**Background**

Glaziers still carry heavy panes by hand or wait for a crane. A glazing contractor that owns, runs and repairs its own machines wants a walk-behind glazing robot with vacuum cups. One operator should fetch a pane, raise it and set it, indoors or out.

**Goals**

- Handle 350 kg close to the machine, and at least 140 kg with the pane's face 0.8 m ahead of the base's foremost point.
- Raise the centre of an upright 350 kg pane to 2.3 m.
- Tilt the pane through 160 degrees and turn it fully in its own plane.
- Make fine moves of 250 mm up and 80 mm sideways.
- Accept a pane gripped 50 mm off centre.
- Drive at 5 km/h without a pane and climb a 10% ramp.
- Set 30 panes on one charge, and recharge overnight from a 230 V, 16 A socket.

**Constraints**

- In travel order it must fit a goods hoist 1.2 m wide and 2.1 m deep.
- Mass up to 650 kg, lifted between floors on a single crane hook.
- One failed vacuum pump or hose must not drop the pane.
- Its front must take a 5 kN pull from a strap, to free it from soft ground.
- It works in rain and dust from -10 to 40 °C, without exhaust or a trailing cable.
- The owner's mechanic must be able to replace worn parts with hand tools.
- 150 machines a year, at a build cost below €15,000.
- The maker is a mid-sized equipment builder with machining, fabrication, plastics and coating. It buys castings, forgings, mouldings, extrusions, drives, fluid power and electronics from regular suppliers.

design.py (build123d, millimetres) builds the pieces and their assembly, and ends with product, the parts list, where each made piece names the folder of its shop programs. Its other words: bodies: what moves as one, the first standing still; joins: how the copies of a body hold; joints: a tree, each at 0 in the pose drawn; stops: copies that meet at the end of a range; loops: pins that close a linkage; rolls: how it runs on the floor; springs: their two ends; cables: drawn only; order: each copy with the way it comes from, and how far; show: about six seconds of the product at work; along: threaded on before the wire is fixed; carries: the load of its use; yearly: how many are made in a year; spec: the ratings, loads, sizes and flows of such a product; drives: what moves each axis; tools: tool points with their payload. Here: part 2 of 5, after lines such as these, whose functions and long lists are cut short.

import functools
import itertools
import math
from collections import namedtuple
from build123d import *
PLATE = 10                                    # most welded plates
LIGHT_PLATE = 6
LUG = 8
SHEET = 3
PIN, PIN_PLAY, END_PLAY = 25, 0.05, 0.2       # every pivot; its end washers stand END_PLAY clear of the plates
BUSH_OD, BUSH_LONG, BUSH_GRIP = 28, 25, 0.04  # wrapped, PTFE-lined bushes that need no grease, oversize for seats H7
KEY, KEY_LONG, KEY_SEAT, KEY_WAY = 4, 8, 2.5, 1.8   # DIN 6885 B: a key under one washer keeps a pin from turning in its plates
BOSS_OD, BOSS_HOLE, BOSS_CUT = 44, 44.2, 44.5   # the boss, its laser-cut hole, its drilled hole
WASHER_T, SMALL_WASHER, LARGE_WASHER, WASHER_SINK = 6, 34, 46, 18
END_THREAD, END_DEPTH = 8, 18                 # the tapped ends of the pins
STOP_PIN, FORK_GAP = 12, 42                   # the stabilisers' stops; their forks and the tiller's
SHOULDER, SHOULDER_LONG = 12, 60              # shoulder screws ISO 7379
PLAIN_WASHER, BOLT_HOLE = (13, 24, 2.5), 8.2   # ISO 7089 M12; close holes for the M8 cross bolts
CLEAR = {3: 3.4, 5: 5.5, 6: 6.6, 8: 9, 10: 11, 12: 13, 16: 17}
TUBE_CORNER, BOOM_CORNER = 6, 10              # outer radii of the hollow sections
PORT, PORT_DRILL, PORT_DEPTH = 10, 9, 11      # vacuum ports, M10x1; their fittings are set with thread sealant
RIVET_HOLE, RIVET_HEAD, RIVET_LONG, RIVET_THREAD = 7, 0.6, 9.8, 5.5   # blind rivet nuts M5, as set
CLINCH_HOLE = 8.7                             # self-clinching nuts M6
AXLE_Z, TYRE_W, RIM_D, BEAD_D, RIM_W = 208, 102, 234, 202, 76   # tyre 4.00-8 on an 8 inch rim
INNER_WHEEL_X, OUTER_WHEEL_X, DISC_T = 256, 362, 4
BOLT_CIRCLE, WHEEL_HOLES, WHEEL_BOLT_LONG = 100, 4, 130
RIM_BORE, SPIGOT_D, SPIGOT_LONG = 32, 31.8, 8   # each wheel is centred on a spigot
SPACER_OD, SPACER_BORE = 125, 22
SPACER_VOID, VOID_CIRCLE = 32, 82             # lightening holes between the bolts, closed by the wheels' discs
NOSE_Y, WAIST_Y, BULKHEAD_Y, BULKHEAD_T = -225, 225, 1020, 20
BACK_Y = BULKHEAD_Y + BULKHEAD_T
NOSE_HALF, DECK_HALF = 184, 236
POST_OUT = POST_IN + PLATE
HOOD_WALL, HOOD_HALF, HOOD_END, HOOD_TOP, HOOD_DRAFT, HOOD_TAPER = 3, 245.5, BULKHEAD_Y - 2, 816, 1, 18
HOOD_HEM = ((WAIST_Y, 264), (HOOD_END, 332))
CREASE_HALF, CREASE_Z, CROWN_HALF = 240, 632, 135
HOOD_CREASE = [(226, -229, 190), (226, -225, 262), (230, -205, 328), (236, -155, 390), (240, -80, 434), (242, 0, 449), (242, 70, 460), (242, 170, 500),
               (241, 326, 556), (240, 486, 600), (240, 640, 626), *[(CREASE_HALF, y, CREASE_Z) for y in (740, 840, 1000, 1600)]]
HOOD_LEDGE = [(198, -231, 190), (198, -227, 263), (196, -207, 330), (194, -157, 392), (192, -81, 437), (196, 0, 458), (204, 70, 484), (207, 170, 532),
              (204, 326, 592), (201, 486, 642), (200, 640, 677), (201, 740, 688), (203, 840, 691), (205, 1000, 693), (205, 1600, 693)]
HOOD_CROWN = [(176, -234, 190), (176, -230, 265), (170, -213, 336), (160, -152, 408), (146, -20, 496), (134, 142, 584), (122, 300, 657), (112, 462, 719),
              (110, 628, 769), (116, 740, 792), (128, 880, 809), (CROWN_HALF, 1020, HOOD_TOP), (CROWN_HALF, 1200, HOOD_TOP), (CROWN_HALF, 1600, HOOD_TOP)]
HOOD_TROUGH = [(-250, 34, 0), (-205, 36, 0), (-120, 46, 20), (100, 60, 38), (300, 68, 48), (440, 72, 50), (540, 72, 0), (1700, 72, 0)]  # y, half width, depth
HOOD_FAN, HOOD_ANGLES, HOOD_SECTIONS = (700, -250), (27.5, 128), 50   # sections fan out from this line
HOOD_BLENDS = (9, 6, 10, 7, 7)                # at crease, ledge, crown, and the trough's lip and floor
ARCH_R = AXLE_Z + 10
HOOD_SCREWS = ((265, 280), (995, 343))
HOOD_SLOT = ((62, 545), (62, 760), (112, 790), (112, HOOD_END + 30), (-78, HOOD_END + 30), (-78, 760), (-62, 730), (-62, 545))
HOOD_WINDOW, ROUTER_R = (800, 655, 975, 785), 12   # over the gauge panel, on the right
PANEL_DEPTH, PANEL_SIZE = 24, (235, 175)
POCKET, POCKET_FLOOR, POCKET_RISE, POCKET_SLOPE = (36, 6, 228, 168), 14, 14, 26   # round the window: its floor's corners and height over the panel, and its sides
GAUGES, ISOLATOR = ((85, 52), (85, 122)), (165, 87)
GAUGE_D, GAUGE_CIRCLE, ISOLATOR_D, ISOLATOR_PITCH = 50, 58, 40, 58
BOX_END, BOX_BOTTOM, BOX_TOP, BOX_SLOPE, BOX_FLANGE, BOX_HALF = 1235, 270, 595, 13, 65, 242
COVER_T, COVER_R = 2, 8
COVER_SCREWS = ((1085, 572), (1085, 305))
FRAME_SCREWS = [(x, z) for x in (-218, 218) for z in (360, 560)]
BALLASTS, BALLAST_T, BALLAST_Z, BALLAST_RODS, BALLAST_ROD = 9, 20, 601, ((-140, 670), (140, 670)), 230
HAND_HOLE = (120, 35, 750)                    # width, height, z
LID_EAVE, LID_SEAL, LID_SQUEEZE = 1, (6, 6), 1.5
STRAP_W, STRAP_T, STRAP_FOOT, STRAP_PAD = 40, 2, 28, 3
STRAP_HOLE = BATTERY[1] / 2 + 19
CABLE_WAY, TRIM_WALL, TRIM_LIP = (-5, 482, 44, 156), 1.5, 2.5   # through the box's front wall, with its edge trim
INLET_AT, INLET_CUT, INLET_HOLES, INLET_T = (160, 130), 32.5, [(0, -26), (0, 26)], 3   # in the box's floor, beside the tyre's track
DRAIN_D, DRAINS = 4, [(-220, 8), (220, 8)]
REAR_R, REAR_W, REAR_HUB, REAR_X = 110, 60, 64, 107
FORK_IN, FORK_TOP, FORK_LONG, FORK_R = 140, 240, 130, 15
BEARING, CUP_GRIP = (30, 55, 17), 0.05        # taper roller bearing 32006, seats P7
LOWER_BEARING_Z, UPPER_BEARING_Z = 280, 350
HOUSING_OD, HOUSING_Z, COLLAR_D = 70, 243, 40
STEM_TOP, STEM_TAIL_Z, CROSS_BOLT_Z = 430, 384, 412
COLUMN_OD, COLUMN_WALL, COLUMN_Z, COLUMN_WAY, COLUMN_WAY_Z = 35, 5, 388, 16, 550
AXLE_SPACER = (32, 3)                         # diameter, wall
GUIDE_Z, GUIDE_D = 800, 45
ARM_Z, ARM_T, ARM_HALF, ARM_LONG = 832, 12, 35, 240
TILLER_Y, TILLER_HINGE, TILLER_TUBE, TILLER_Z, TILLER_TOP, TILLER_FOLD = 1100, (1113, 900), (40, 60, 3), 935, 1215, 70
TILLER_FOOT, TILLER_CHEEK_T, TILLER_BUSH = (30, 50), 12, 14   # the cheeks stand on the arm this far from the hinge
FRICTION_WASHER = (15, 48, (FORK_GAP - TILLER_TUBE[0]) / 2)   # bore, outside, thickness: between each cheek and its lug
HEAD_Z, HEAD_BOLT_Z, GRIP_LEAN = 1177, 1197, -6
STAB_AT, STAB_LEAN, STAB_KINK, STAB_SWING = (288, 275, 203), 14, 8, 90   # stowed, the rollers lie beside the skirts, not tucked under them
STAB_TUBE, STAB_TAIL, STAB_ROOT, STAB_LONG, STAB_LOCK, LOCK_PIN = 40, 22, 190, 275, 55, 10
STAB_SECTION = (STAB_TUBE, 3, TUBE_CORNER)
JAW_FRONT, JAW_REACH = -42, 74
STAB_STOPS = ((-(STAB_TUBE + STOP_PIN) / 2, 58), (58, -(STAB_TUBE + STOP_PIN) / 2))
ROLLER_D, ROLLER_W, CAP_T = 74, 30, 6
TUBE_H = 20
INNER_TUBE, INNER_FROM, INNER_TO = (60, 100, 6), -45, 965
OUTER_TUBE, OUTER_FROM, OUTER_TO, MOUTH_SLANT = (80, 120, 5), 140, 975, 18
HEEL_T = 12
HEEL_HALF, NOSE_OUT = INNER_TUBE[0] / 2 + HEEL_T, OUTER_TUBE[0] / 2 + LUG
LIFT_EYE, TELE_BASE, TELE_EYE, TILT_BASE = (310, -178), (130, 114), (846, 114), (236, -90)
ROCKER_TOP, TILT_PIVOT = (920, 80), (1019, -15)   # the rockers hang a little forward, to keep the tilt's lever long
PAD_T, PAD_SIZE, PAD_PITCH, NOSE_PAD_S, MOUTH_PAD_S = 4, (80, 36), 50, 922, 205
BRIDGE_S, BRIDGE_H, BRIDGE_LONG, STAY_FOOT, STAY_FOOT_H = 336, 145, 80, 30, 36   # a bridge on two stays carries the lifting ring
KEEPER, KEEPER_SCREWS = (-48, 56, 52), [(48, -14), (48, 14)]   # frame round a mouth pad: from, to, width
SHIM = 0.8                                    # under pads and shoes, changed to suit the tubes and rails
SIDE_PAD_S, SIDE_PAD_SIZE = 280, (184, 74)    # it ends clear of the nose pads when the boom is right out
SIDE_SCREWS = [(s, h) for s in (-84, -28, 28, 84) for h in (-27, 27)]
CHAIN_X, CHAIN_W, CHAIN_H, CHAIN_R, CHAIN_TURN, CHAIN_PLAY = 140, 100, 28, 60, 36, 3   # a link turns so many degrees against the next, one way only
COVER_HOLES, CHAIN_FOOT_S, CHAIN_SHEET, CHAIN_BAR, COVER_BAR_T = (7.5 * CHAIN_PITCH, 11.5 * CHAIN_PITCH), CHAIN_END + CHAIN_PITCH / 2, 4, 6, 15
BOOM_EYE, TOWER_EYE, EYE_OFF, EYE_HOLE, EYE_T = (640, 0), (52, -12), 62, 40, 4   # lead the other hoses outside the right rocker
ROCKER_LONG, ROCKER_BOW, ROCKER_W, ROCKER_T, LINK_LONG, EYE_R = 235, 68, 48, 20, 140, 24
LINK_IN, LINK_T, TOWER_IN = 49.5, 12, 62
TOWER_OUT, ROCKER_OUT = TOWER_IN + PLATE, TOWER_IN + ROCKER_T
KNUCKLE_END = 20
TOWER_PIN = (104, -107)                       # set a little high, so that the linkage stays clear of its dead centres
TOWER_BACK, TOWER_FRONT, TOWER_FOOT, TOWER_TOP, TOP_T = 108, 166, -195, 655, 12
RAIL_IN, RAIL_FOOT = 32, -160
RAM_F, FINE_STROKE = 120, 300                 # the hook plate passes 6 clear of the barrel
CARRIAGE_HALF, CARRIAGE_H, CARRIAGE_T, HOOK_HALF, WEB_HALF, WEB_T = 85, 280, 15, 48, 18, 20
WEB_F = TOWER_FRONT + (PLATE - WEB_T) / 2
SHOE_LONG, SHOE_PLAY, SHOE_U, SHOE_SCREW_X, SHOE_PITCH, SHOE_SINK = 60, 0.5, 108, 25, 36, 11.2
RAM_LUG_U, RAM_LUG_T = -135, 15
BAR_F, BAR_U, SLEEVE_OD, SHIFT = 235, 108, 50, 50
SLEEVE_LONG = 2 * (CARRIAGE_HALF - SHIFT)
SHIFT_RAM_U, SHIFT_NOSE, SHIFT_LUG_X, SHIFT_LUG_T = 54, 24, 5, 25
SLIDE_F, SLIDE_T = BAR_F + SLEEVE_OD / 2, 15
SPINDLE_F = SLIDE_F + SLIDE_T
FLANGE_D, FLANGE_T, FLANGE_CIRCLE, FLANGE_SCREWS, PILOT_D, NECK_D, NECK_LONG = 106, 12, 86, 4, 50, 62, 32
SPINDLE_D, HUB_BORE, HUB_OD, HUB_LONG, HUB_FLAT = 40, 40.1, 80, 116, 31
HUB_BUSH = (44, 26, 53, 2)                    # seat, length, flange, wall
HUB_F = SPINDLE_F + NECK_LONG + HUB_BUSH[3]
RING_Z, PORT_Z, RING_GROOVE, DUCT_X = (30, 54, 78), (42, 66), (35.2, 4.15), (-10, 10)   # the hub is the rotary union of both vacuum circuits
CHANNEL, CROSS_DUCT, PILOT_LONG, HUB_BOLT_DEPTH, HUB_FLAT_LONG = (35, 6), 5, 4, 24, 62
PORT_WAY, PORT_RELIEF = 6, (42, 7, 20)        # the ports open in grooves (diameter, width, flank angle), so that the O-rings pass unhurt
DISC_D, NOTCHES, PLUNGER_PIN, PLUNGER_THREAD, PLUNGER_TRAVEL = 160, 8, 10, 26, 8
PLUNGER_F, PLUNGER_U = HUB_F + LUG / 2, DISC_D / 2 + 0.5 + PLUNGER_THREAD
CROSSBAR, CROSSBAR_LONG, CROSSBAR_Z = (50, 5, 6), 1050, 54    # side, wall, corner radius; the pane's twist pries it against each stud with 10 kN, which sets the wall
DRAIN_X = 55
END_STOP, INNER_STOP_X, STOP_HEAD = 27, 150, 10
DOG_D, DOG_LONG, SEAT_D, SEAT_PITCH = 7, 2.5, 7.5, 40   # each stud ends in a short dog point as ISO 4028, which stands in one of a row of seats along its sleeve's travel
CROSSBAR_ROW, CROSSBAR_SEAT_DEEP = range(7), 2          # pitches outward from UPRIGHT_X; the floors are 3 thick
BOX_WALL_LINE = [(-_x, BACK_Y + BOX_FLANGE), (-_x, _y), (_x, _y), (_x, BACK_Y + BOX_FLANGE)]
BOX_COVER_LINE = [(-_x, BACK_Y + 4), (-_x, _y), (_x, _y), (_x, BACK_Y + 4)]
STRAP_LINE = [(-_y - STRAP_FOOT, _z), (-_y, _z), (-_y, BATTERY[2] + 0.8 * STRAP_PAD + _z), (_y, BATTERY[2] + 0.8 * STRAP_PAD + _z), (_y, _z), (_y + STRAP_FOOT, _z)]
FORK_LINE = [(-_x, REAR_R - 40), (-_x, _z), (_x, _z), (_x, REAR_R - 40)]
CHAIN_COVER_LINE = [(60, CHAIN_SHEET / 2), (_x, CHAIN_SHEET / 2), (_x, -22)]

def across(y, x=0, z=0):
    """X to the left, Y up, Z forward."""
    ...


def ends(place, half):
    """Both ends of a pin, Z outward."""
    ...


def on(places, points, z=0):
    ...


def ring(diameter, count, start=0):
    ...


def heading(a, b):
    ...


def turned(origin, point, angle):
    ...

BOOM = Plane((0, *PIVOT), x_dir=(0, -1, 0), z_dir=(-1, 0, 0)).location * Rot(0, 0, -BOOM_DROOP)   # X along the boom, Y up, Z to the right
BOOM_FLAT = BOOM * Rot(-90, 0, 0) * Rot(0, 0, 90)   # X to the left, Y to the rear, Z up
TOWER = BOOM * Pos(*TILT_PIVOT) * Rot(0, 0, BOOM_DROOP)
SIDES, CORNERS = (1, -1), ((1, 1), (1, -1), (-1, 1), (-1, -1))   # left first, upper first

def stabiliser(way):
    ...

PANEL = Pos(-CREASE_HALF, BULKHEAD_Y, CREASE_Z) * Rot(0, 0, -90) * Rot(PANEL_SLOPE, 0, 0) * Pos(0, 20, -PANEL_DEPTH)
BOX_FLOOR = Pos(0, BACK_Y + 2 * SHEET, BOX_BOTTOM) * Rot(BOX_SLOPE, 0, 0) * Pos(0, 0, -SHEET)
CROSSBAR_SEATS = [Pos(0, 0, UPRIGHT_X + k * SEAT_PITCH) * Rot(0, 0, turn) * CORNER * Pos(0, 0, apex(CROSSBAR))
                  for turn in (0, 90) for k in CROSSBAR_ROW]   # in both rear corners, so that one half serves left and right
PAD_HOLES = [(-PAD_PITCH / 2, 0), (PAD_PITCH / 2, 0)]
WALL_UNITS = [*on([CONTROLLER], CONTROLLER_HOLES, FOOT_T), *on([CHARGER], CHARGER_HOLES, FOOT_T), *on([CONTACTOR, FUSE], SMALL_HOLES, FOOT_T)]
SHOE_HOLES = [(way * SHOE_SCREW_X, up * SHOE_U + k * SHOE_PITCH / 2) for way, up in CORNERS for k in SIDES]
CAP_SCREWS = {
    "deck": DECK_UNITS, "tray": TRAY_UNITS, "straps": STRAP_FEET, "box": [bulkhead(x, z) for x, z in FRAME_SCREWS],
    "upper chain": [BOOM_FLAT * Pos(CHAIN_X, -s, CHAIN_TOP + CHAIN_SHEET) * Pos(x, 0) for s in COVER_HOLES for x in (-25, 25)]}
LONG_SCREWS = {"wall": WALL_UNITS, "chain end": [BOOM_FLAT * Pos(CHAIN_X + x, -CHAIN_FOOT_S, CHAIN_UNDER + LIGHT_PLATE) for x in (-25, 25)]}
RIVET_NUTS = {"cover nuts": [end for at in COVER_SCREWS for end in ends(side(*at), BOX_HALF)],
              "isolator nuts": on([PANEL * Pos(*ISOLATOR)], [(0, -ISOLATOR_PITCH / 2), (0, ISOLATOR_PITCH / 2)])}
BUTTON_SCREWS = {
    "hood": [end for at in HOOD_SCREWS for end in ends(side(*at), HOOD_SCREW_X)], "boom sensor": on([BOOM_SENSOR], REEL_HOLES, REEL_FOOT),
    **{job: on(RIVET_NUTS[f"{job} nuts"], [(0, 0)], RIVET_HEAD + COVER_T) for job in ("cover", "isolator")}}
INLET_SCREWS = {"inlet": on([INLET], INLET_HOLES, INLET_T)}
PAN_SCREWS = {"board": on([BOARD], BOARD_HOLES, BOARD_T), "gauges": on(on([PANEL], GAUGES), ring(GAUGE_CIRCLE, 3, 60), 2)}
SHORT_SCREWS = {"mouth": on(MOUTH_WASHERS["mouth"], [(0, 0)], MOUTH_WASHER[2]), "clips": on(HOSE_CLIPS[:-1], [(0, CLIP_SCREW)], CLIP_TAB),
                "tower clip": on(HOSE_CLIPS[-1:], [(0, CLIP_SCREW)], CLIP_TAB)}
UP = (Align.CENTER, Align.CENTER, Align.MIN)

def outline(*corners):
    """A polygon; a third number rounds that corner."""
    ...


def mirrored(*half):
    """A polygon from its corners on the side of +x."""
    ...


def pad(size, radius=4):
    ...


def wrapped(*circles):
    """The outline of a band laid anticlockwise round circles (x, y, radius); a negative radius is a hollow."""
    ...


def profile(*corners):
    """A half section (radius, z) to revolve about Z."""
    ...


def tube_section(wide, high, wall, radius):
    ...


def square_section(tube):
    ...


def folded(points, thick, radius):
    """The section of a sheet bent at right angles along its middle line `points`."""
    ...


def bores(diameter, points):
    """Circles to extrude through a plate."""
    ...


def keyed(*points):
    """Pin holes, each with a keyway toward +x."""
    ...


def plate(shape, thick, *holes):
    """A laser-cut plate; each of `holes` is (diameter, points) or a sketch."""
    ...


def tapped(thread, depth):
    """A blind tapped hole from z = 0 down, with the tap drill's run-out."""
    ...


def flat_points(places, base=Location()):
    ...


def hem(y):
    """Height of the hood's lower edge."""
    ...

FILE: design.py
def make_gauge_panel():
    gauges = on([Location()], GAUGES)
    return plate(outline((0, 0), (PANEL_SIZE[0], 0, 6), (*PANEL_SIZE, 6), (0, PANEL_SIZE[1])), SHEET, (GAUGE_D + 0.6, GAUGES), (ISOLATOR_D + 1, [ISOLATOR]),
                 (3, flat_points(on(gauges, ring(GAUGE_CIRCLE, 3, 60)))), (RIVET_HOLE, flat_points(RIVET_NUTS["isolator nuts"], PANEL)))


# ======================================================================== Hood
def crossing(line, angle):
    """Where a smooth line through (half width, y, z) points meets the fan's section at `angle`: (half width, distance from the fan's axis)."""
    points = [Vector(*p) for p in line]
    chords = [(b - a).normalized() for a, b in zip(points, points[1:])]
    level_run = lambda c: abs(c.Z) < 1e-9
    ways = [chords[0], *(a if level_run(a) else b if level_run(b) else (a + b).normalized() for a, b in zip(chords, chords[1:])), chords[-1]]
    bearing = lambda p: math.degrees(math.atan2(p.Z - HOOD_FAN[1], HOOD_FAN[0] - p.Y))
    k = max(i for i in range(len(chords)) if i == 0 or bearing(points[i]) <= angle)
    a, b, long = points[k], points[k + 1], (points[k + 1] - points[k]).length
    at = lambda t: a * ((1 + 2 * t) * (1 - t) ** 2) + b * (t * t * (3 - 2 * t)) + (ways[k] * (1 - t) - ways[k + 1] * t) * (long * t * (1 - t))
    low, high = 0, 1
    for _ in range(30):
        low, high = ((low + high) / 2, high) if bearing(at((low + high) / 2)) < angle else (low, (low + high) / 2)
    return at(low).X, math.hypot(at(low).Y - HOOD_FAN[0], at(low).Z - HOOD_FAN[1])


def fan_point(angle, x, reach):
    return Vector(x, HOOD_FAN[0] - reach * math.cos(math.radians(angle)), HOOD_FAN[1] + reach * math.sin(math.radians(angle)))


def hood_corners(angle):
    """Half a section of the hood's skin: foot, crease, ledge, crown, the trough's lip and floor, the middle."""
    crease, ledge, crown = (crossing(line, angle) for line in (HOOD_CREASE, HOOD_LEDGE, HOOD_CROWN))
    y = fan_point(angle, *crown).Y
    a, b = next((a, b) for a, b in zip(HOOD_TROUGH, HOOD_TROUGH[1:]) if y < b[0])
    t = (y - a[0]) / (b[0] - a[0])
    lip, depth = (a[i] + (b[i] - a[i]) * (t * t * (3 - 2 * t) if 0 in (a[2], b[2]) else t) for i in (1, 2))
    foot = (AXLE_Z - 20 - HOOD_FAN[1]) / math.sin(math.radians(angle))
    nose = max(0, fan_point(angle, *crease).Y / NOSE_Y)
    flank = []   # one drafted plane, which draws in toward the nose
    for reach in (foot, crease[1]):
        p = fan_point(angle, 0, reach)
        flank.append((HOOD_HALF - (p.Z - hem(p.Y)) * math.tan(math.radians(HOOD_DRAFT)) - HOOD_TAPER * nose ** 2 * (3 * p.Y / NOSE_Y - 2 * nose), reach))
    return [*flank, ledge, crown, (lip, crown[1]), (lip * 0.5, crown[1] - depth), (0, crown[1] - depth)]


def hood_line(angle, wall):
    """Across the skin, or the surface `wall` inside it, from foot to foot: the feet, and three points for each blended corner."""
    corners = hood_corners(angle)
    before, after = ([fan_point(a, *c) for c in hood_corners(a)] for a in (angle - 0.5, angle + 0.5))
    square = Vector(0, math.sin(math.radians(angle)), math.cos(math.radians(angle)))
    facets = []
    for k, (a, b) in enumerate(zip(corners, corners[1:])):
        run = (fan_point(angle, *b) - fan_point(angle, *a)).normalized()
        normal = run.cross(after[k] + after[k + 1] - before[k] - before[k + 1]).normalized()
        facets.append((heading(a, b), wall / math.sqrt(1 - normal.dot(square) ** 2)))
    half = [[(corners[0][0] - wall, corners[0][1])]]
    for k, blend in enumerate(HOOD_BLENDS, 1):
        (way_in, off_in), (way_out, off_out) = facets[k - 1], facets[k]
        bend = (way_out - way_in + 180) % 360 - 180
        middle = turned(corners[k], (0, (off_in + off_out) / 2 / math.cos(math.radians(bend / 2))), way_in + bend / 2)
        half.append([turned(corners[k], (-blend, off_in), way_in), middle, turned(corners[k], (blend, off_out), way_out)])
    return half + [[(-x, r) for x, r in reversed(run)] for run in reversed(half)]


def hood_loft(section):
    """A loft through the fan's sections; `section` gives the closed line of one."""
    first, last = HOOD_ANGLES
    wires = []
    for k in range(HOOD_SECTIONS + 1):
        angle = first + (last - first) * (k / HOOD_SECTIONS) ** 1.35
        runs = [[fan_point(angle, *p) for p in run] for run in section(angle)]
        wires.append(Wire([edge for run, after in zip(runs, runs[1:] + runs[:1]) for edge in (*([Edge.make_bezier(*run)] if run[1:] else []), Edge.make_line(run[-1], after[0]))]))
    return Solid.make_loft(wires)


def hood_shell(angle):
    return hood_line(angle, 0) + [run[::-1] for run in reversed(hood_line(angle, HOOD_WALL))]


def hood_trim():
    """What is left of the hood, seen from the side."""
    (y0, z0), (y1, z1) = HOOD_HEM
    with BuildSketch() as side_view:
        Polygon((NOSE_Y - 50, z0), (y0, z0), (y1, z1), (y1, HOOD_TOP + 50), (NOSE_Y - 50, HOOD_TOP + 50), align=None)
        with Locations((0, AXLE_Z)):
            Circle(ARCH_R, mode=Mode.SUBTRACT)
        with Locations(*HOOD_SCREWS):
            Circle(CLEAR[6] / 2, mode=Mode.SUBTRACT)
    return side_view.sketch


def hood_slot():
    return outline(*[(*corner, ROUTER_R) for corner in HOOD_SLOT])


def hood_window():
    y0, z0, y1, z1 = HOOD_WINDOW
    return outline((y0, z0, ROUTER_R), (y1, z0, ROUTER_R), (y1, z1, ROUTER_R), (y0, z1, ROUTER_R))


def gauge_pocket(grow=0):
    """Its sides slope so that the upper one stands no steeper than upright, and the hood leaves its tool."""
    x0, y0, x1, y1 = POCKET
    with BuildPart() as pocket:
        for rise in (0, POCKET_RISE):
            flare = rise / math.tan(math.radians(POCKET_SLOPE)) + grow * math.tan(math.radians(POCKET_SLOPE / 2))
            with BuildSketch(Plane(PANEL).offset(POCKET_FLOOR + rise - grow)):
                with Locations(((x0 + x1) / 2, (y0 + y1) / 2)):
                    RectangleRounded(x1 - x0 + 2 * flare, y1 - y0 + 2 * flare, 2 * ROUTER_R + flare)
        loft()
    return pocket.part


@functools.cache
def formed_shell():
    with BuildPart() as shell:
        add(hood_loft(hood_shell), clean=False)
        add(gauge_pocket(HOOD_WALL) & hood_loft(lambda angle: hood_line(angle, HOOD_WALL / 2)), clean=False)
        add(gauge_pocket(), mode=Mode.SUBTRACT, clean=False)
    return shell.part


def make_hood():
    """Vacuum-formed shell with a trough for the lowered boom, wheel arches, a slot for post and cylinder, and a sunk window for the gauges.
    With the boom raised it lifts 100 and comes off forward, nose up."""
    with BuildPart() as hood:
        add(formed_shell(), clean=False)
        extrude(Plane.YZ * hood_trim(), amount=HOOD_HALF + 30, both=True, mode=Mode.INTERSECT, clean=False)
        extrude(Plane.XY.offset(CREASE_Z) * hood_slot(), amount=HOOD_TOP, mode=Mode.SUBTRACT, clean=False)
        extrude(Plane.YZ.offset(-CROWN_HALF + 10) * hood_window(), amount=-HOOD_HALF, mode=Mode.SUBTRACT, clean=False)
    return hood.part


# ======================================================================== Rear box and ballast
def box_floor_z(y):
    return BOX_BOTTOM + (y - BACK_Y - 2 * SHEET) * math.tan(math.radians(BOX_SLOPE))


def make_box_wall():
    """Carries the electrics"""
    end, wall = BACK_Y + BOX_FLANGE, across(BACK_Y + SHEET)
    with BuildPart() as part:
        extrude(Plane.XY.offset(BOX_BOTTOM) * folded(BOX_WALL_LINE, SHEET, SHEET), amount=BOX_TOP - BOX_BOTTOM)
        extrude(Plane.YZ * outline((BACK_Y + 2 * SHEET, BOX_BOTTOM), (end, BOX_BOTTOM), (end, box_floor_z(end))), amount=BOX_HALF, both=True, mode=Mode.SUBTRACT)
        extrude(Plane.YZ * bores(RIVET_HOLE, COVER_SCREWS), amount=BOX_HALF, both=True, mode=Mode.SUBTRACT)
        with BuildSketch(Plane(wall)):
            for diameter, points in ((CLEAR[6], FRAME_SCREWS), (CLINCH_HOLE, flat_points(WALL_UNITS, wall)), (3, flat_points(PAN_SCREWS["board"], wall))):
                with Locations(*points):
                    Circle(diameter / 2)
            with Locations(CABLE_WAY[:2]):
                SlotOverall(CABLE_WAY[3], CABLE_WAY[2], rotation=90)
        extrude(amount=SHEET, mode=Mode.SUBTRACT)
    return part.part


def make_box_lid():
    """Stands out over the cover's edge."""
    half = BOX_HALF + RIVET_HEAD + COVER_T + LID_EAVE
    return plate(mirrored((half, BACK_Y), (half, BOX_END + LID_EAVE, COVER_R + COVER_T + LID_EAVE)), SHEET)


def make_box_floor():
    """Closed against the wheels' spray, but for the charger's mains inlet and a drain in each low corner"""
    long = (BOX_END - COVER_T - 0.5 - BACK_Y - 2 * SHEET) / math.cos(math.radians(BOX_SLOPE)) - 1
    return plate(mirrored((BOX_HALF, -SHEET), (BOX_HALF, long, COVER_R + 2)), SHEET, (DRAIN_D, DRAINS), (INLET_CUT, [INLET_AT]), (3, flat_points(INLET_SCREWS["inlet"], BOX_FLOOR)))


def make_box_cover():
    front, top, bend = BOX_COVER_LINE[0][1], BOX_TOP - 0.5, BOX_END - COVER_T - COVER_R
    with BuildPart() as cover:
        extrude(Plane.XY.offset(BOX_BOTTOM - 10) * folded(BOX_COVER_LINE, COVER_T, COVER_R), amount=top - BOX_BOTTOM + 10)
        extrude(Plane.YZ * outline((front, box_floor_z(front) - 6), (bend, box_floor_z(bend) - 6), (BOX_END + 5, box_floor_z(bend) - 6), (BOX_END + 5, top), (front, top)),
                amount=BOX_HALF + 5, both=True, mode=Mode.INTERSECT)
        extrude(Plane.YZ * bores(CLEAR[5], COVER_SCREWS), amount=BOX_HALF + 5, both=True, mode=Mode.SUBTRACT)
    return cover.part


def make_ballast_plate():
    """12 kg each, to be carried by the hand hole."""
    shape = mirrored((CREASE_HALF, BALLAST_Z, 6), (CREASE_HALF - 1, CREASE_Z, 30), (CROWN_HALF, HOOD_TOP - 2, 30))
    return plate(shape, BALLAST_T, Pos(0, HAND_HOLE[2]) * pad(HAND_HOLE[:2], 15), (CLEAR[16], BALLAST_RODS))


def make_battery_rail():
    """Keeps a battery against the skirt"""
    return plate(mirrored((120, 0), (120, 30, 5)), HEEL_T)


def make_battery_strap():
    with BuildPart() as strap:
        extrude(Plane.YZ * folded(STRAP_LINE, STRAP_T, STRAP_T), amount=STRAP_W / 2, both=True)
        extrude(bores(CLEAR[6], [(0, -STRAP_HOLE), (0, STRAP_HOLE)]), amount=STRAP_T, mode=Mode.SUBTRACT)
    return strap.part


# ======================================================================== Pins, bosses and washers
def pin(long, keyway=True):
    r, half = (PIN - PIN_PLAY) / 2, long / 2 + END_PLAY
    with BuildPart() as part:
        revolve(profile((0, -half), (r - 1, -half), (r, 1 - half), (r, half - 1), (r - 1, half), (0, half)), Axis.Z)
        with Locations(*ends(Location(), half)):
            add(tapped(END_THREAD, END_DEPTH), mode=Mode.SUBTRACT)
        if keyway:
            extrude(Plane.YZ.offset(PIN / 2 - KEY_SEAT) * wrapped((0, long / 2 - KEY_LONG, KEY / 2), (0, half + KEY, KEY / 2)), amount=KEY, mode=Mode.SUBTRACT)
    return part.part


def make_post_pin():
    return pin(2 * POST_OUT)


def make_heel_pin():
    return pin(2 * HEEL_HALF)


def make_boom_pin():
    return pin(2 * NOSE_OUT)


def make_tilt_pin():
    return pin(2 * TOWER_OUT)


def make_shift_bar():
    return pin(2 * (CARRIAGE_HALF + PLATE), keyway=False)


def make_rear_axle():
    return pin(2 * (FORK_IN + PLATE), keyway=False)


def make_knuckle_pin():
    """The rockers are clamped against its shoulders."""
    r, end, half = (PIN - PIN_PLAY) / 2, (KNUCKLE_END - PIN_PLAY) / 2, ROCKER_OUT - 0.5
    upper = [(r, TOWER_IN - 0.5), (r - 0.5, TOWER_IN), (end, TOWER_IN), (end, half - 0.5), (end - 0.5, half), (0, half)]
    with BuildPart() as part:
        revolve(profile(*[(x, -z) for x, z in reversed(upper)], *upper), Axis.Z)
        with Locations(*ends(Location(), half)):
            add(tapped(END_THREAD, END_DEPTH), mode=Mode.SUBTRACT)
    return part.part


def stub(*corners):
    """A turned stub whose upper end takes a washer and screw."""
    with BuildPart() as part:
        revolve(profile(*corners), Axis.Z)
        with Locations((0, 0, corners[-1][1])):
            add(tapped(END_THREAD, END_DEPTH), mode=Mode.SUBTRACT)
    return part.part


def make_rocker_stub():
    r, collar, end = (PIN - PIN_PLAY) / 2, TOWER_IN - NOSE_OUT - END_PLAY, ROCKER_OUT - NOSE_OUT + END_PLAY
    return stub((0, -LUG), (r - 0.5, -LUG), (r, 0.5 - LUG), (r, 0), (19, 0), (19, collar), (r, collar), (r, end - 1), (r - 1, end), (0, end))


def make_link_stub():
    r, end = (PIN - PIN_PLAY) / 2, TOWER_IN + BUSH_LONG + END_PLAY - LINK_IN
    return stub((0, 0), (r - 1, 0), (r, 1), (r, end - 1), (r - 1, end), (0, end))


def make_roller_stub():
    r, end = (PIN - 0.4) / 2, CAP_T + ROLLER_W + 1
    return stub((0, 0), (29, 0), (29, CAP_T - 1), (28, CAP_T), (r, CAP_T), (r, end - 1), (r - 1, end), (0, end))


def boss(long, diameter=BOSS_OD):
    """A sleeve for wrapped bushes, with a lead-in at each end."""
    r, bore, half = diameter / 2, BUSH_OD / 2, long / 2
    with BuildPart() as part:
        revolve(profile((bore + 0.6, -half), (r - 1, -half), (r, 1 - half), (r, half - 1), (r - 1, half), (bore + 0.6, half), (bore, half - 0.6), (bore, 0.6 - half)), Axis.Z)
    return part.part


def make_heel_boss():
    return boss(2 * HEEL_HALF + 2)


def make_nose_boss():
    return boss(2 * TOWER_IN - 2)


def make_tower_boss():
    return boss(BUSH_LONG)


def make_slide_sleeve():
    return boss(SLEEVE_LONG, SLEEVE_OD)


def end_washer(diameter):
    with BuildPart() as washer:
        Cylinder(diameter / 2, WASHER_T, align=UP)
        with Locations((0, 0, WASHER_T)):
            CounterSinkHole(CLEAR[END_THREAD] / 2, WASHER_SINK / 2, counter_sink_angle=90)   # ISO 10642 M8
    return washer.part


def make_small_washer():
    return end_washer(SMALL_WASHER)


def make_large_washer():
    return end_washer(LARGE_WASHER)


def make_stop_pin():
    with BuildPart() as part:
        Cylinder(STOP_PIN / 2, FORK_GAP + 2 * LUG)
    return part.part


# ======================================================================== Steering
def make_rear_fork():
    knee = FORK_TOP - PLATE - FORK_R - 10
    with BuildPart() as fork:
        extrude(Plane.XZ * folded(FORK_LINE, PLATE, FORK_R), amount=FORK_LONG / 2, both=True)
        extrude(Plane.YZ * wrapped((0, REAR_R, 30), (FORK_LONG / 2, knee, 0), (FORK_LONG / 2, FORK_TOP + 5, 0), (-FORK_LONG / 2, FORK_TOP + 5, 0), (-FORK_LONG / 2, knee, 0)),
                amount=FORK_IN + 2 * PLATE, both=True, mode=Mode.INTERSECT)
        extrude(Plane.YZ * bores(PIN, [(0, REAR_R)]), amount=FORK_IN + 2 * PLATE, both=True, mode=Mode.SUBTRACT)
        extrude(bores(BEARING[0] + 0.3, [(0, 0)]), amount=FORK_TOP, mode=Mode.SUBTRACT)
    return fork.part


def make_axle_spacer():
    """Keeps the two rear wheels apart"""
    with BuildPart() as spacer:
        Cylinder(AXLE_SPACER[0] / 2, 2 * REAR_X - REAR_HUB - 1)
        Hole(AXLE_SPACER[0] / 2 - AXLE_SPACER[1])
    return spacer.part


def make_steering_stem():
    """Welded into the fork; seats for both bearings, an M30x1.5 thread for the lock nut, a tail for the column"""
    r, tail, foot, thread = BEARING[0] / 2, COLUMN_OD / 2 - COLUMN_WALL - 0.1, FORK_TOP - PLATE, STEM_TAIL_Z - 1
    with BuildPart() as stem:
        revolve(profile((0, foot), (r - 1, foot), (r, foot + 1), (r, FORK_TOP), (COLLAR_D / 2, FORK_TOP), (COLLAR_D / 2, LOWER_BEARING_Z - 1), (COLLAR_D / 2 - 1, LOWER_BEARING_Z),
                        (r, LOWER_BEARING_Z), (r, thread), (r - 1, STEM_TAIL_Z), (tail, STEM_TAIL_Z), (tail, STEM_TOP - 1), (tail - 1, STEM_TOP), (0, STEM_TOP)), Axis.Z)
        extrude(Plane.YZ * bores(BOLT_HOLE, [(0, CROSS_BOLT_Z)]), amount=r, both=True, mode=Mode.SUBTRACT)
    return stem.part


def make_steering_housing():
    r, seat, step, top = HOUSING_OD / 2, (BEARING[1] - CUP_GRIP) / 2, LOWER_BEARING_Z + BEARING[2], UPPER_BEARING_Z + BEARING[2]
    with BuildPart() as housing:
        revolve(profile((seat + 1, HOUSING_Z), (r - 1, HOUSING_Z), (r, HOUSING_Z + 1), (r, top - 1), (r - 1, top), (seat + 1, top), (seat, top - 1), (seat, UPPER_BEARING_Z),
                        (seat - 3, UPPER_BEARING_Z), (seat - 3, step), (seat, step), (seat, HOUSING_Z + 1)), Axis.Z)
    return housing.part


def make_steering_column():
    with BuildPart() as column:
        with Locations((0, 0, COLUMN_Z)):
            Cylinder(COLUMN_OD / 2, ARM_Z + ARM_T - COLUMN_Z, align=UP)
        Hole(COLUMN_OD / 2 - COLUMN_WALL, depth=2 * ARM_Z)
        extrude(Plane.YZ * bores(BOLT_HOLE, [(0, CROSS_BOLT_Z)]), amount=COLUMN_OD, both=True, mode=Mode.SUBTRACT)
        extrude(Plane.XZ * bores(COLUMN_WAY, [(0, COLUMN_WAY_Z)]), amount=-COLUMN_OD, mode=Mode.SUBTRACT)   # the tiller's cable comes out
    return column.part


def make_column_bush():
    r, bore, top = GUIDE_D / 2 - 0.1, COLUMN_OD / 2 + 0.25, ARM_Z - GUIDE_Z - 1
    with BuildPart() as bush:
        revolve(profile((bore, 0), (r - 1, 0), (r, 1), (r, PLATE), (28, PLATE), (28, top - 1), (27, top), (bore, top)), Axis.Z)
    return bush.part


def make_steering_arm():
    return plate(wrapped((0, 0, ARM_HALF), (ARM_HALF - 10, ARM_LONG - 10, 10), (10 - ARM_HALF, ARM_LONG - 10, 10)), ARM_T, (COLUMN_OD + 0.3, [(0, 0)]))


def make_tiller_lug():
    """The pair is welded on a gauge, to clear the coated tiller and its friction washers by 0.1 to 0.2; the hinge screw draws it shut."""
    foot = ARM_Z + ARM_T
    return plate(wrapped((TILLER_HINGE[0] - 43, foot, 0), (TILLER_HINGE[0] + 43, foot, 0), (*TILLER_HINGE, 25)), LUG, (SHOULDER, [TILLER_HINGE]))


def make_tiller_cheek():
    """Upright, the tiller leans past its hinge and stands on the cheeks' feet; folded down, it lies on their noses."""
    drop, (near, far), half = TILLER_HINGE[1] - ARM_Z - ARM_T, TILLER_FOOT, TILLER_TUBE[1] / 2
    foot = [turned(TILLER_HINGE, (-reach, -drop), 0) for reach in (far, near)]
    nose = [turned(TILLER_HINGE, (reach, -drop), TILLER_FOLD) for reach in (near, far)]
    shape = outline((TILLER_Y - half, TILLER_Z), (*foot[0], 3), (*foot[1], 3), (*nose[0], 3), (*nose[1], 3), (TILLER_Y + half, TILLER_Z))
    return plate(shape, TILLER_CHEEK_T, (TILLER_BUSH, [TILLER_HINGE]))


def make_friction_washer():
    """Glued to a cheek, it rubs on the lug and keeps the tiller where it is set"""
    bore, outside, thick = FRICTION_WASHER
    return plate(bores(outside, [(0, 0)]), thick, (bore, [(0, 0)]))


def make_tiller():
    with BuildPart() as tiller:
        extrude(Plane.XY.offset(TILLER_Z) * tube_section(*TILLER_TUBE, TUBE_CORNER), amount=TILLER_TOP - TILLER_Z)
        extrude(Plane.YZ * bores(BOLT_HOLE, [(0, HEAD_BOLT_Z)]), amount=TILLER_TUBE[0], both=True, mode=Mode.SUBTRACT)
    return tiller.part


def make_twin_spacer():
    """Sits on the hub's spigot and has one for the outer wheel; the wheel bolts clamp it between the discs"""
    r, bore, seat, spigot, long = SPACER_OD / 2, SPACER_BORE / 2, RIM_BORE / 2, SPIGOT_D / 2, OUTER_WHEEL_X - INNER_WHEEL_X - DISC_T
    with BuildPart() as spacer:
        revolve(profile((seat + 1, 0), (r, 0), (r, long), (spigot, long), (spigot, long + SPIGOT_LONG - 1), (spigot - 1, long + SPIGOT_LONG), (bore, long + SPIGOT_LONG),
                        (bore, SPIGOT_LONG), (seat, SPIGOT_LONG), (seat, 1)), Axis.Z)
        extrude(bores(CLEAR[12], ring(BOLT_CIRCLE, WHEEL_HOLES)), amount=long, mode=Mode.SUBTRACT)
        extrude(bores(SPACER_VOID, ring(VOID_CIRCLE, WHEEL_HOLES, 180 / WHEEL_HOLES)), amount=long, mode=Mode.SUBTRACT)
    return spacer.part


# ======================================================================== Stabilisers
def skirt_edge(y, z):
    """Where the skirt lies in the left stabiliser's frame."""
    return (DECK_HALF + LIGHT_PLATE - (stabiliser(1) * Pos(0, y, z)).position.X) / math.cos(math.radians(STAB_LEAN))


def stabiliser_plate(z):
    """One jaw of the pivot fork, `z` up the pivot; its inner edge lies against the skirt."""
    shape = outline((skirt_edge(JAW_FRONT, z), JAW_FRONT), (JAW_REACH, JAW_FRONT, 10), (JAW_REACH, JAW_REACH, 68), (skirt_edge(JAW_REACH, z), JAW_REACH))
    return plate(shape, LUG, (SHOULDER, [(0, 0)]), (LOCK_PIN + 0.2, [(0, STAB_LOCK), (STAB_LOCK, 0)]), (STOP_PIN + 0.2, STAB_STOPS))


def make_upper_jaw():
    return stabiliser_plate(FORK_GAP / 2)


def make_lower_jaw():
    return stabiliser_plate(-FORK_GAP / 2 - LUG)


def make_jaw_web():
    """Closes the fork's front, so that its jaws bend as one"""
    half = FORK_GAP / 2
    return plate(outline((skirt_edge(JAW_FRONT, -half), -half), (JAW_REACH - 10, -half), (JAW_REACH - 10, half), (skirt_edge(JAW_FRONT, half), half)), LUG)


def make_stabiliser_root():
    with BuildPart() as root:
        extrude(Plane.XY.offset(-STAB_TAIL) * square_section(STAB_SECTION), amount=STAB_TAIL + STAB_ROOT + 10)
        split(bisect_by=Plane(Pos(0, 0, STAB_ROOT) * Rot(-STAB_KINK / 2, 0, 0)), keep=Keep.BOTTOM)
        for diameter, z in ((SHOULDER + 0.1, 0), (LOCK_PIN + 0.2, STAB_LOCK)):
            extrude(Plane.XZ * bores(diameter, [(0, z)]), amount=STAB_TUBE, both=True, mode=Mode.SUBTRACT)
    return root.part


def make_stabiliser_arm():
    with BuildPart() as arm:
        extrude(Plane.XY.offset(-10) * square_section(STAB_SECTION), amount=STAB_LONG + 10)
        split(bisect_by=Plane(Rot(STAB_KINK / 2, 0, 0)), keep=Keep.TOP)
    return arm.part


def make_roller():
    r = ROLLER_D / 2
    with BuildPart() as roller:
        revolve(profile((PIN / 2, 0), (r - 6, 0), (r - 2, 2), (r, 6), (r, ROLLER_W - 6), (r - 2, ROLLER_W - 2), (r - 6, ROLLER_W), (PIN / 2, ROLLER_W)), Axis.Z)
    return roller.part


# ======================================================================== Boom
def make_inner_boom():
    """Fixed in the heel; the outer boom slides out over it."""
    with BuildPart() as tube:
        extrude(Plane.XY.offset(INNER_FROM) * tube_section(*INNER_TUBE, BOOM_CORNER), amount=INNER_TO - INNER_FROM)
        extrude(Plane.YZ * bores(BOSS_CUT, [(-TUBE_H, 0)]), amount=INNER_TUBE[0], both=True, mode=Mode.SUBTRACT)
        for face in (Plane.YZ, Plane.XZ):
            extrude(face * bores(5, [(0, NOSE_PAD_S + s) for s, _ in PAD_HOLES]), amount=INNER_TUBE[1], both=True, mode=Mode.SUBTRACT)
    return tube.part

def make_outer_boom():
    with BuildPart() as tube:
        extrude(Plane.XY.offset(OUTER_FROM - 40) * tube_section(*OUTER_TUBE, BOOM_CORNER), amount=OUTER_TO - OUTER_FROM + 40)
        split(bisect_by=Plane(Pos(0, 0, OUTER_FROM) * Rot(-MOUTH_SLANT, 0, 0)), keep=Keep.TOP)
        extrude(Plane.XZ * bores(CLEAR[5], [(x, MOUTH_PAD_S + s) for s, x in KEEPER_SCREWS]), amount=OUTER_TUBE[1], both=True, mode=Mode.SUBTRACT)
        extrude(Plane.YZ * bores(CLEAR[6], [(h, SIDE_PAD_S + s) for s, h in SIDE_SCREWS]), amount=OUTER_TUBE[0], both=True, mode=Mode.SUBTRACT)
    return tube.part


def make_heel_cheek():
    """With a horn for the telescope cylinder and a leg for the lift cylinder."""
    shape = wrapped((-15, -15, 42), (180, -134, 40), (*LIFT_EYE, 27), (250, -88, -42), (185, -35, -40), (104, 78, -8), (*TELE_BASE, 27), (92, 118, 28), (28, 120, -22), (-30, 58, 25))
    return plate(shape, HEEL_T, (BOSS_HOLE, [(0, 0)]), keyed(LIFT_EYE, TELE_BASE), (5, flat_points(BUTTON_SCREWS["boom sensor"], BOOM)))


def make_pad_plate():
    """Stiffens the boom's mouth, holds the side pads' screws, and hangs down as the lug of the tilt cylinder."""
    top, under = TUBE_H + 48, TUBE_H - 48
    shape = wrapped((160, under + 6, 6), (190, under - 14, -14), (*TILT_BASE, 28), (330, under - 30, -30), (425, under + 6, 6), (400, top - 6, 6), (136, top - 6, 6))
    return plate(shape, LUG, keyed(TILT_BASE), (6, [(SIDE_PAD_S + s, TUBE_H + h) for s, h in SIDE_SCREWS]))


def make_ring_stay():
    """Its foot is welded to the pad plate, between the pads' screws"""
    foot, top = STAY_FOOT / 2, BRIDGE_LONG / 2
    return plate(mirrored((foot, STAY_FOOT_H, 5), (foot, STAY_FOOT_H + 20, 10), (top, STAY_FOOT_H + 45, 10), (top, BRIDGE_H)), LUG)


def make_ring_bridge():
    """Carries the lifting ring over the telescope cylinder, and overhangs its stays by a fillet weld"""
    return plate(pad((2 * (NOSE_OUT + LUG + 6), BRIDGE_LONG)), PLATE)


def make_nose_plate():
    shape = wrapped((815, -18, 10), (*TILT_PIVOT, 32), (965, 58, 20), (*ROCKER_TOP, 27), (*TELE_EYE, 23), (805, 58, 10))
    return plate(shape, LUG, (BOSS_HOLE, [TILT_PIVOT]), keyed(TELE_EYE), (PIN + 0.2, [ROCKER_TOP]), (5, flat_points(SHORT_SCREWS["clips"], BOOM)))


def make_nose_cap():
    return plate(mirrored((OUTER_TUBE[0] / 2, 0), (OUTER_TUBE[0] / 2, 62)), LIGHT_PLATE)


def make_nose_pad():
    with BuildPart() as part:
        extrude(pad(PAD_SIZE), amount=PAD_T)
        with Locations(*[(*at, PAD_T) for at in PAD_HOLES]):
            CounterSinkHole(CLEAR[5] / 2, 6.1, counter_sink_angle=90)   # ISO 10642 M5, sunk 0.5
    return part.part


def make_pad_shim():
    return plate(pad(PAD_SIZE), SHIM, (CLEAR[5], PAD_HOLES))


def make_mouth_pad():
    return plate(pad(PAD_SIZE), PAD_T)


def make_pad_keeper():
    """Screwed inside the boom's mouth, it holds a pad and its shim all round"""
    start, end, wide = KEEPER
    return plate(Pos((start + end) / 2, 0) * pad((end - start, wide)), PAD_T, pad((PAD_SIZE[0] + 0.4, PAD_SIZE[1] + 0.4)), (5, KEEPER_SCREWS))


def make_side_pad():
    return plate(pad(SIDE_PAD_SIZE), PAD_T, (CLEAR[6], SIDE_SCREWS))


def make_side_shim():
    return plate(pad(SIDE_PAD_SIZE), SHIM, (CLEAR[6], SIDE_SCREWS))


def make_cover_bar():
    """Carries the chain's cover from the heel"""
    inner, outer = CHAIN_COVER_LINE[0][0], CHAIN_X - CHAIN_W / 2 - 3
    return plate(outline((HEEL_HALF, -20), (HEEL_HALF, -92), (inner, -110, 10), (inner, -480, 3), (outer, -480, 3), (outer, -20, 10)), COVER_BAR_T)


def make_chain_cover():
    """Welded to the heel and its bar; the chain's upper run hangs under it."""
    inner, front, back = CHAIN_COVER_LINE[0][0], -500, -230
    with BuildPart() as cover:
        extrude(Plane.XZ.offset(-back) * folded(CHAIN_COVER_LINE, CHAIN_SHEET, CHAIN_SHEET), amount=back - front)
        extrude(outline((HEEL_HALF, -20), (HEEL_HALF, -92), (inner, -92), (inner, back), (120, back), (100, -20, 10)), amount=CHAIN_SHEET)
        extrude(bores(CLEAR[6], flat_points(CAP_SCREWS["upper chain"], BOOM_FLAT)), amount=CHAIN_SHEET, mode=Mode.SUBTRACT)
    return cover.part


def make_chain_foot():
    """Welded under the outer boom; it draws the chain's loop along."""
    s = -CHAIN_FOOT_S
    return plate(outline((18, s - 22), (CHAIN_X + CHAIN_W / 2, s - 22, 6), (CHAIN_X + CHAIN_W / 2, s + 22, 6), (18, s + 22)), LIGHT_PLATE,
                 (CLEAR[6], flat_points(LONG_SCREWS["chain end"], BOOM_FLAT)))


def make_hose_eye():
    """Welded on by its foot."""
    return plate(wrapped((0, 0, EYE_HOLE / 2 + 8), (EYE_OFF, -20, 0), (EYE_OFF, 20, 0)), EYE_T, (EYE_HOLE, [(0, 0)]))


# ======================================================================== Tilt linkage and tower
def make_rocker():
    """Bowed to pass round the tilt pin. Its inner edge bears 165 MPa with the rated pane past overhead, and 240 with the cylinder at relief pressure."""
    with BuildPart() as rocker:
        with BuildSketch():
            with BuildLine(mode=Mode.PRIVATE):
                spine = ThreePointArc((0, 0), (ROCKER_LONG / 2, -ROCKER_BOW), (ROCKER_LONG, 0))
            SlotArc(spine, ROCKER_W)
            Circle(BUSH_OD / 2, mode=Mode.SUBTRACT)
            with Locations((ROCKER_LONG, 0)):
                Circle(KNUCKLE_END / 2, mode=Mode.SUBTRACT)
        extrude(amount=ROCKER_T)
    return rocker.part


def make_link():
    return plate(wrapped((0, 0, EYE_R), (LINK_LONG, 0, EYE_R)), LINK_T, (BUSH_OD, [(0, 0)]), (PIN + 0.2, [(LINK_LONG, 0)]))


def make_tower_side():
    """With the ear for the tilt pin, hollowed underneath for the knuckle."""
    shape = wrapped((TOWER_FRONT, TOWER_FOOT, 0), (TOWER_FRONT, TOWER_TOP, 0), (TOWER_BACK, TOWER_TOP, 0), (TOWER_BACK - 40, 95, -40), (0, 0, 27), (28, -78, -42),
                    (*TOWER_PIN, 33), (TOWER_BACK - 10, TOWER_FOOT, 0))
    return plate(shape, PLATE, keyed((0, 0)), (BOSS_HOLE, [TOWER_PIN]), (5, flat_points(SHORT_SCREWS["tower clip"], TOWER)))


def make_tower_rail():
    return plate(mirrored(((TOWER_OUT - RAIL_IN) / 2, RAIL_FOOT), ((TOWER_OUT - RAIL_IN) / 2, TOWER_TOP)), PLATE)


def make_tower_top():
    shape = mirrored((TOWER_OUT + 4, -TOWER_FRONT - PLATE - 4, 4), (TOWER_OUT + 4, -TOWER_BACK + 10, 4), (30, -TOWER_BACK + 40, 12))
    return plate(shape, TOP_T, (CLEAR[16], [(0, -RAM_F)]))


# ======================================================================== Carriage and slide
def make_carriage_plate():
    """Its screws are sunk, for the vacuum hoses travel across its face."""
    with BuildPart() as part:
        extrude(mirrored((CARRIAGE_HALF, -CARRIAGE_H / 2), (CARRIAGE_HALF, CARRIAGE_H / 2)), amount=CARRIAGE_T)
        with Locations(*[(*at, CARRIAGE_T) for at in SHOE_HOLES]):
            CounterSinkHole(CLEAR[5] / 2, SHOE_SINK / 2, counter_sink_angle=90)   # ISO 10642 M5
    return part.part


def make_carriage_web():
    """Runs between the tower's rails"""
    return plate(mirrored((WEB_HALF, -CARRIAGE_H / 2 + 8), (WEB_HALF, CARRIAGE_H / 2 - 8)), WEB_T)


def make_hook_plate():
    """Hooks behind the rails"""
    return plate(mirrored((HOOK_HALF, -CARRIAGE_H / 2, 5), (HOOK_HALF, CARRIAGE_H / 2, 5)), PLATE)


def make_ram_lug():
    """Takes the fine lift's rod"""
    return plate(wrapped((-32, PLATE - WEB_F, 0), (32, PLATE - WEB_F, 0), (0, -RAM_F, 21)), RAM_LUG_T, (CLEAR[16], [(0, -RAM_F)]))


def carriage_cheek(diameter):
    back = WEB_F + WEB_T
    shape = wrapped((back, -CARRIAGE_H / 2, 0), (BAR_F, -BAR_U, EYE_R), (BAR_F, BAR_U, EYE_R), (back, CARRIAGE_H / 2, 0))
    return plate(shape, PLATE, (PIN, [(BAR_F, -BAR_U), (BAR_F, BAR_U)]), diameter)


def make_left_cheek():
    """The shift cylinder's rod is bolted to it."""
    return carriage_cheek((CLEAR[10], [(BAR_F, SHIFT_RAM_U)]))


def make_right_cheek():
    """The shift cylinder's barrel passes through its notch."""
    return carriage_cheek(wrapped((BAR_F, SHIFT_RAM_U, 20), (BAR_F + 50, SHIFT_RAM_U, 20)))


def make_slide_shoe():
    """Grips the inner edge of a rail"""
    lip = (WEB_T - PLATE) / 2 - SHOE_PLAY
    with BuildPart() as shoe:
        extrude(outline((WEB_HALF, 0), (WEB_HALF, SHIM - WEB_T), (HOOK_HALF, SHIM - WEB_T), (HOOK_HALF, lip - WEB_T), (RAIL_IN - SHOE_PLAY, lip - WEB_T), (RAIL_IN - SHOE_PLAY, -lip),
                        (HOOK_HALF, -lip), (HOOK_HALF, 0)), amount=SHOE_LONG / 2, both=True)
        extrude(Plane.XZ * bores(5, [(SHOE_SCREW_X, k * SHOE_PITCH / 2) for k in SIDES]), amount=WEB_T, mode=Mode.SUBTRACT)
    return shoe.part


def make_shoe_shim():
    return plate(outline((WEB_HALF, -SHOE_LONG / 2), (HOOK_HALF, -SHOE_LONG / 2), (HOOK_HALF, SHOE_LONG / 2), (WEB_HALF, SHOE_LONG / 2)), SHIM,
                 (CLEAR[5], [(SHOE_SCREW_X, k * SHOE_PITCH / 2) for k in SIDES]))


def make_slide_plate():
    half, top = SLEEVE_LONG / 2 - 4, BAR_U + 14
    shape = mirrored((half, -top, 5), (half, -85, 30), (58, -45, 30), (58, 45, 30), (half, 85, 30), (half, top, 5))
    return plate(shape, SLIDE_T, (PILOT_D, [(0, 0)]), (10, ring(FLANGE_CIRCLE, FLANGE_SCREWS, 45)))


def make_shift_lug():
    """The shift cylinder's nose screws into it, M24x1.5"""
    return plate(wrapped((BAR_F, SHIFT_RAM_U, 21), (SLIDE_F, SHIFT_RAM_U - 24, 0), (SLIDE_F, SHIFT_RAM_U + 24, 0)), SHIFT_LUG_T, (SHIFT_NOSE, [(BAR_F, SHIFT_RAM_U)]))


def make_plunger_bracket():
    """Tapped M16x1.5."""
    return plate(wrapped((0, -PLUNGER_F, 17), (24, -SPINDLE_F, 0), (-24, -SPINDLE_F, 0)), WEB_T, (16, [(0, -PLUNGER_F)]))


# ======================================================================== Rotation
def duct(deep):
    """A drilled way for the vacuum, tapped at its mouth."""
    r = PORT_DRILL / 2
    with BuildPart() as hole:
        revolve(profile((0, 0), (PORT / 2, 0), (PORT / 2, PORT_DEPTH), (r, PORT_DEPTH), (r, deep), (0, deep + 0.6 * r)), Axis.Z)
    return hole.part


def make_spindle():
    """Two ducts lead the vacuum circuits from its back to two channels between three O-rings."""
    r, pilot, start = (SPINDLE_D - PIN_PLAY) / 2, PILOT_D / 2 - 0.1, HUB_F - SPINDLE_F
    end = start + HUB_LONG + HUB_BUSH[3] + END_PLAY
    with BuildPart() as spindle:
        revolve(profile((0, -PILOT_LONG), (pilot - 0.5, -PILOT_LONG), (pilot, 0.5 - PILOT_LONG), (pilot, 0), (FLANGE_D / 2, 0), (FLANGE_D / 2, FLANGE_T - 1),
                        (FLANGE_D / 2 - 1, FLANGE_T), (NECK_D / 2, FLANGE_T), (NECK_D / 2, NECK_LONG), (r, NECK_LONG), (r, end - 1.5), (r - 1, end), (0, end)), Axis.Z)
        for places, root, wide in ((RING_Z, *RING_GROOVE), (PORT_Z, *CHANNEL)):
            for z in places:
                revolve(profile((root / 2, start + z - wide / 2), (r + 1, start + z - wide / 2), (r + 1, start + z + wide / 2), (root / 2, start + z + wide / 2)), Axis.Z, mode=Mode.SUBTRACT)
        for x, z in zip(DUCT_X, PORT_Z):
            with Locations((x, 0, -PILOT_LONG)):
                add(duct(start + z + PILOT_LONG), mode=Mode.SUBTRACT)
            with Locations(Pos(x, 0, start + z - 0.5) * Rot(0, math.copysign(90, x), 0)):
                Cylinder(CROSS_DUCT / 2, r, align=UP, mode=Mode.SUBTRACT)
        extrude(bores(CLEAR[10], ring(FLANGE_CIRCLE, FLANGE_SCREWS, 45)), amount=FLANGE_T, mode=Mode.SUBTRACT)
        with Locations((0, 0, end)):
            add(tapped(12, HUB_BOLT_DEPTH), mode=Mode.SUBTRACT)
    return spindle.part


def port_relief(z, bore):
    """The corners (radius, z) of the groove that a port opens in, from a bore of this radius."""
    root, wide, angle = PORT_RELIEF
    flank = (root / 2 - bore) / math.tan(math.radians(angle))
    return [(bore, z + wide / 2 + flank), (root / 2, z + wide / 2), (root / 2, z - wide / 2), (bore, z - wide / 2 - flank)]


def make_hub():
    """Two flats take the crossbar's halves; four ports feed the cups."""
    r, seat, bore, deep = HUB_OD / 2, HUB_BUSH[0] / 2, HUB_BORE / 2, HUB_BUSH[1] - HUB_BUSH[3]
    with BuildPart() as hub:
        revolve(profile((seat + 1, 0), (r - 1, 0), (r, 1), (r, HUB_LONG - 1), (r - 1, HUB_LONG), (seat + 1, HUB_LONG), (seat, HUB_LONG - 1), (seat, HUB_LONG - deep),
                        (bore, HUB_LONG - deep), *[corner for z in PORT_Z[::-1] for corner in port_relief(z, bore)], (bore, deep), (seat, deep), (seat, 1)), Axis.Z)
        with Locations(*[(way * (HUB_FLAT + 10), 0, CROSSBAR_Z) for way in SIDES]):
            Box(20, HUB_OD, HUB_FLAT_LONG, mode=Mode.SUBTRACT)
        with Locations(*[Pos(0, up * r, z) * Rot(90 * up, 0, 0) for up in SIDES for z in PORT_Z]):
            add(duct(PORT_DEPTH + 2), mode=Mode.SUBTRACT)
        extrude(Plane.XZ * bores(PORT_WAY, [(0, z) for z in PORT_Z]), amount=HUB_OD, both=True, mode=Mode.SUBTRACT)
    return hub.part


def make_index_disc():
    with BuildSketch() as notches:
        with PolarLocations(DISC_D / 2, NOTCHES):
            RectangleRounded(20, PLUNGER_PIN + 0.3, 1)
    return plate(bores(DISC_D, [(0, 0)]), LUG, (HUB_OD + 0.3, [(0, 0)]), notches.sketch)


def make_hub_washer():
    return plate(bores(HUB_OD - 2, [(0, 0)]), WASHER_T, (CLEAR[12], [(0, 0)]))


# ======================================================================== Cup frame
def make_crossbar_half():
    with BuildPart() as bar:
        extrude(Plane.XY.offset(HUB_FLAT) * square_section(CROSSBAR), amount=CROSSBAR_LONG / 2 - HUB_FLAT)
        extrude(Plane.XZ * bores(6, [(0, INNER_STOP_X), (0, CROSSBAR_LONG / 2 - END_STOP)]), amount=CROSSBAR[0], both=True, mode=Mode.SUBTRACT)
        extrude(Plane.XZ * bores(6, [(0, DRAIN_X)]), amount=CROSSBAR[0], both=True, mode=Mode.SUBTRACT)   # lets the plating bath out
        with Locations(*CROSSBAR_SEATS):
            Cylinder(SEAT_D / 2, 2 * CROSSBAR_SEAT_DEEP, mode=Mode.SUBTRACT)
    return bar.part
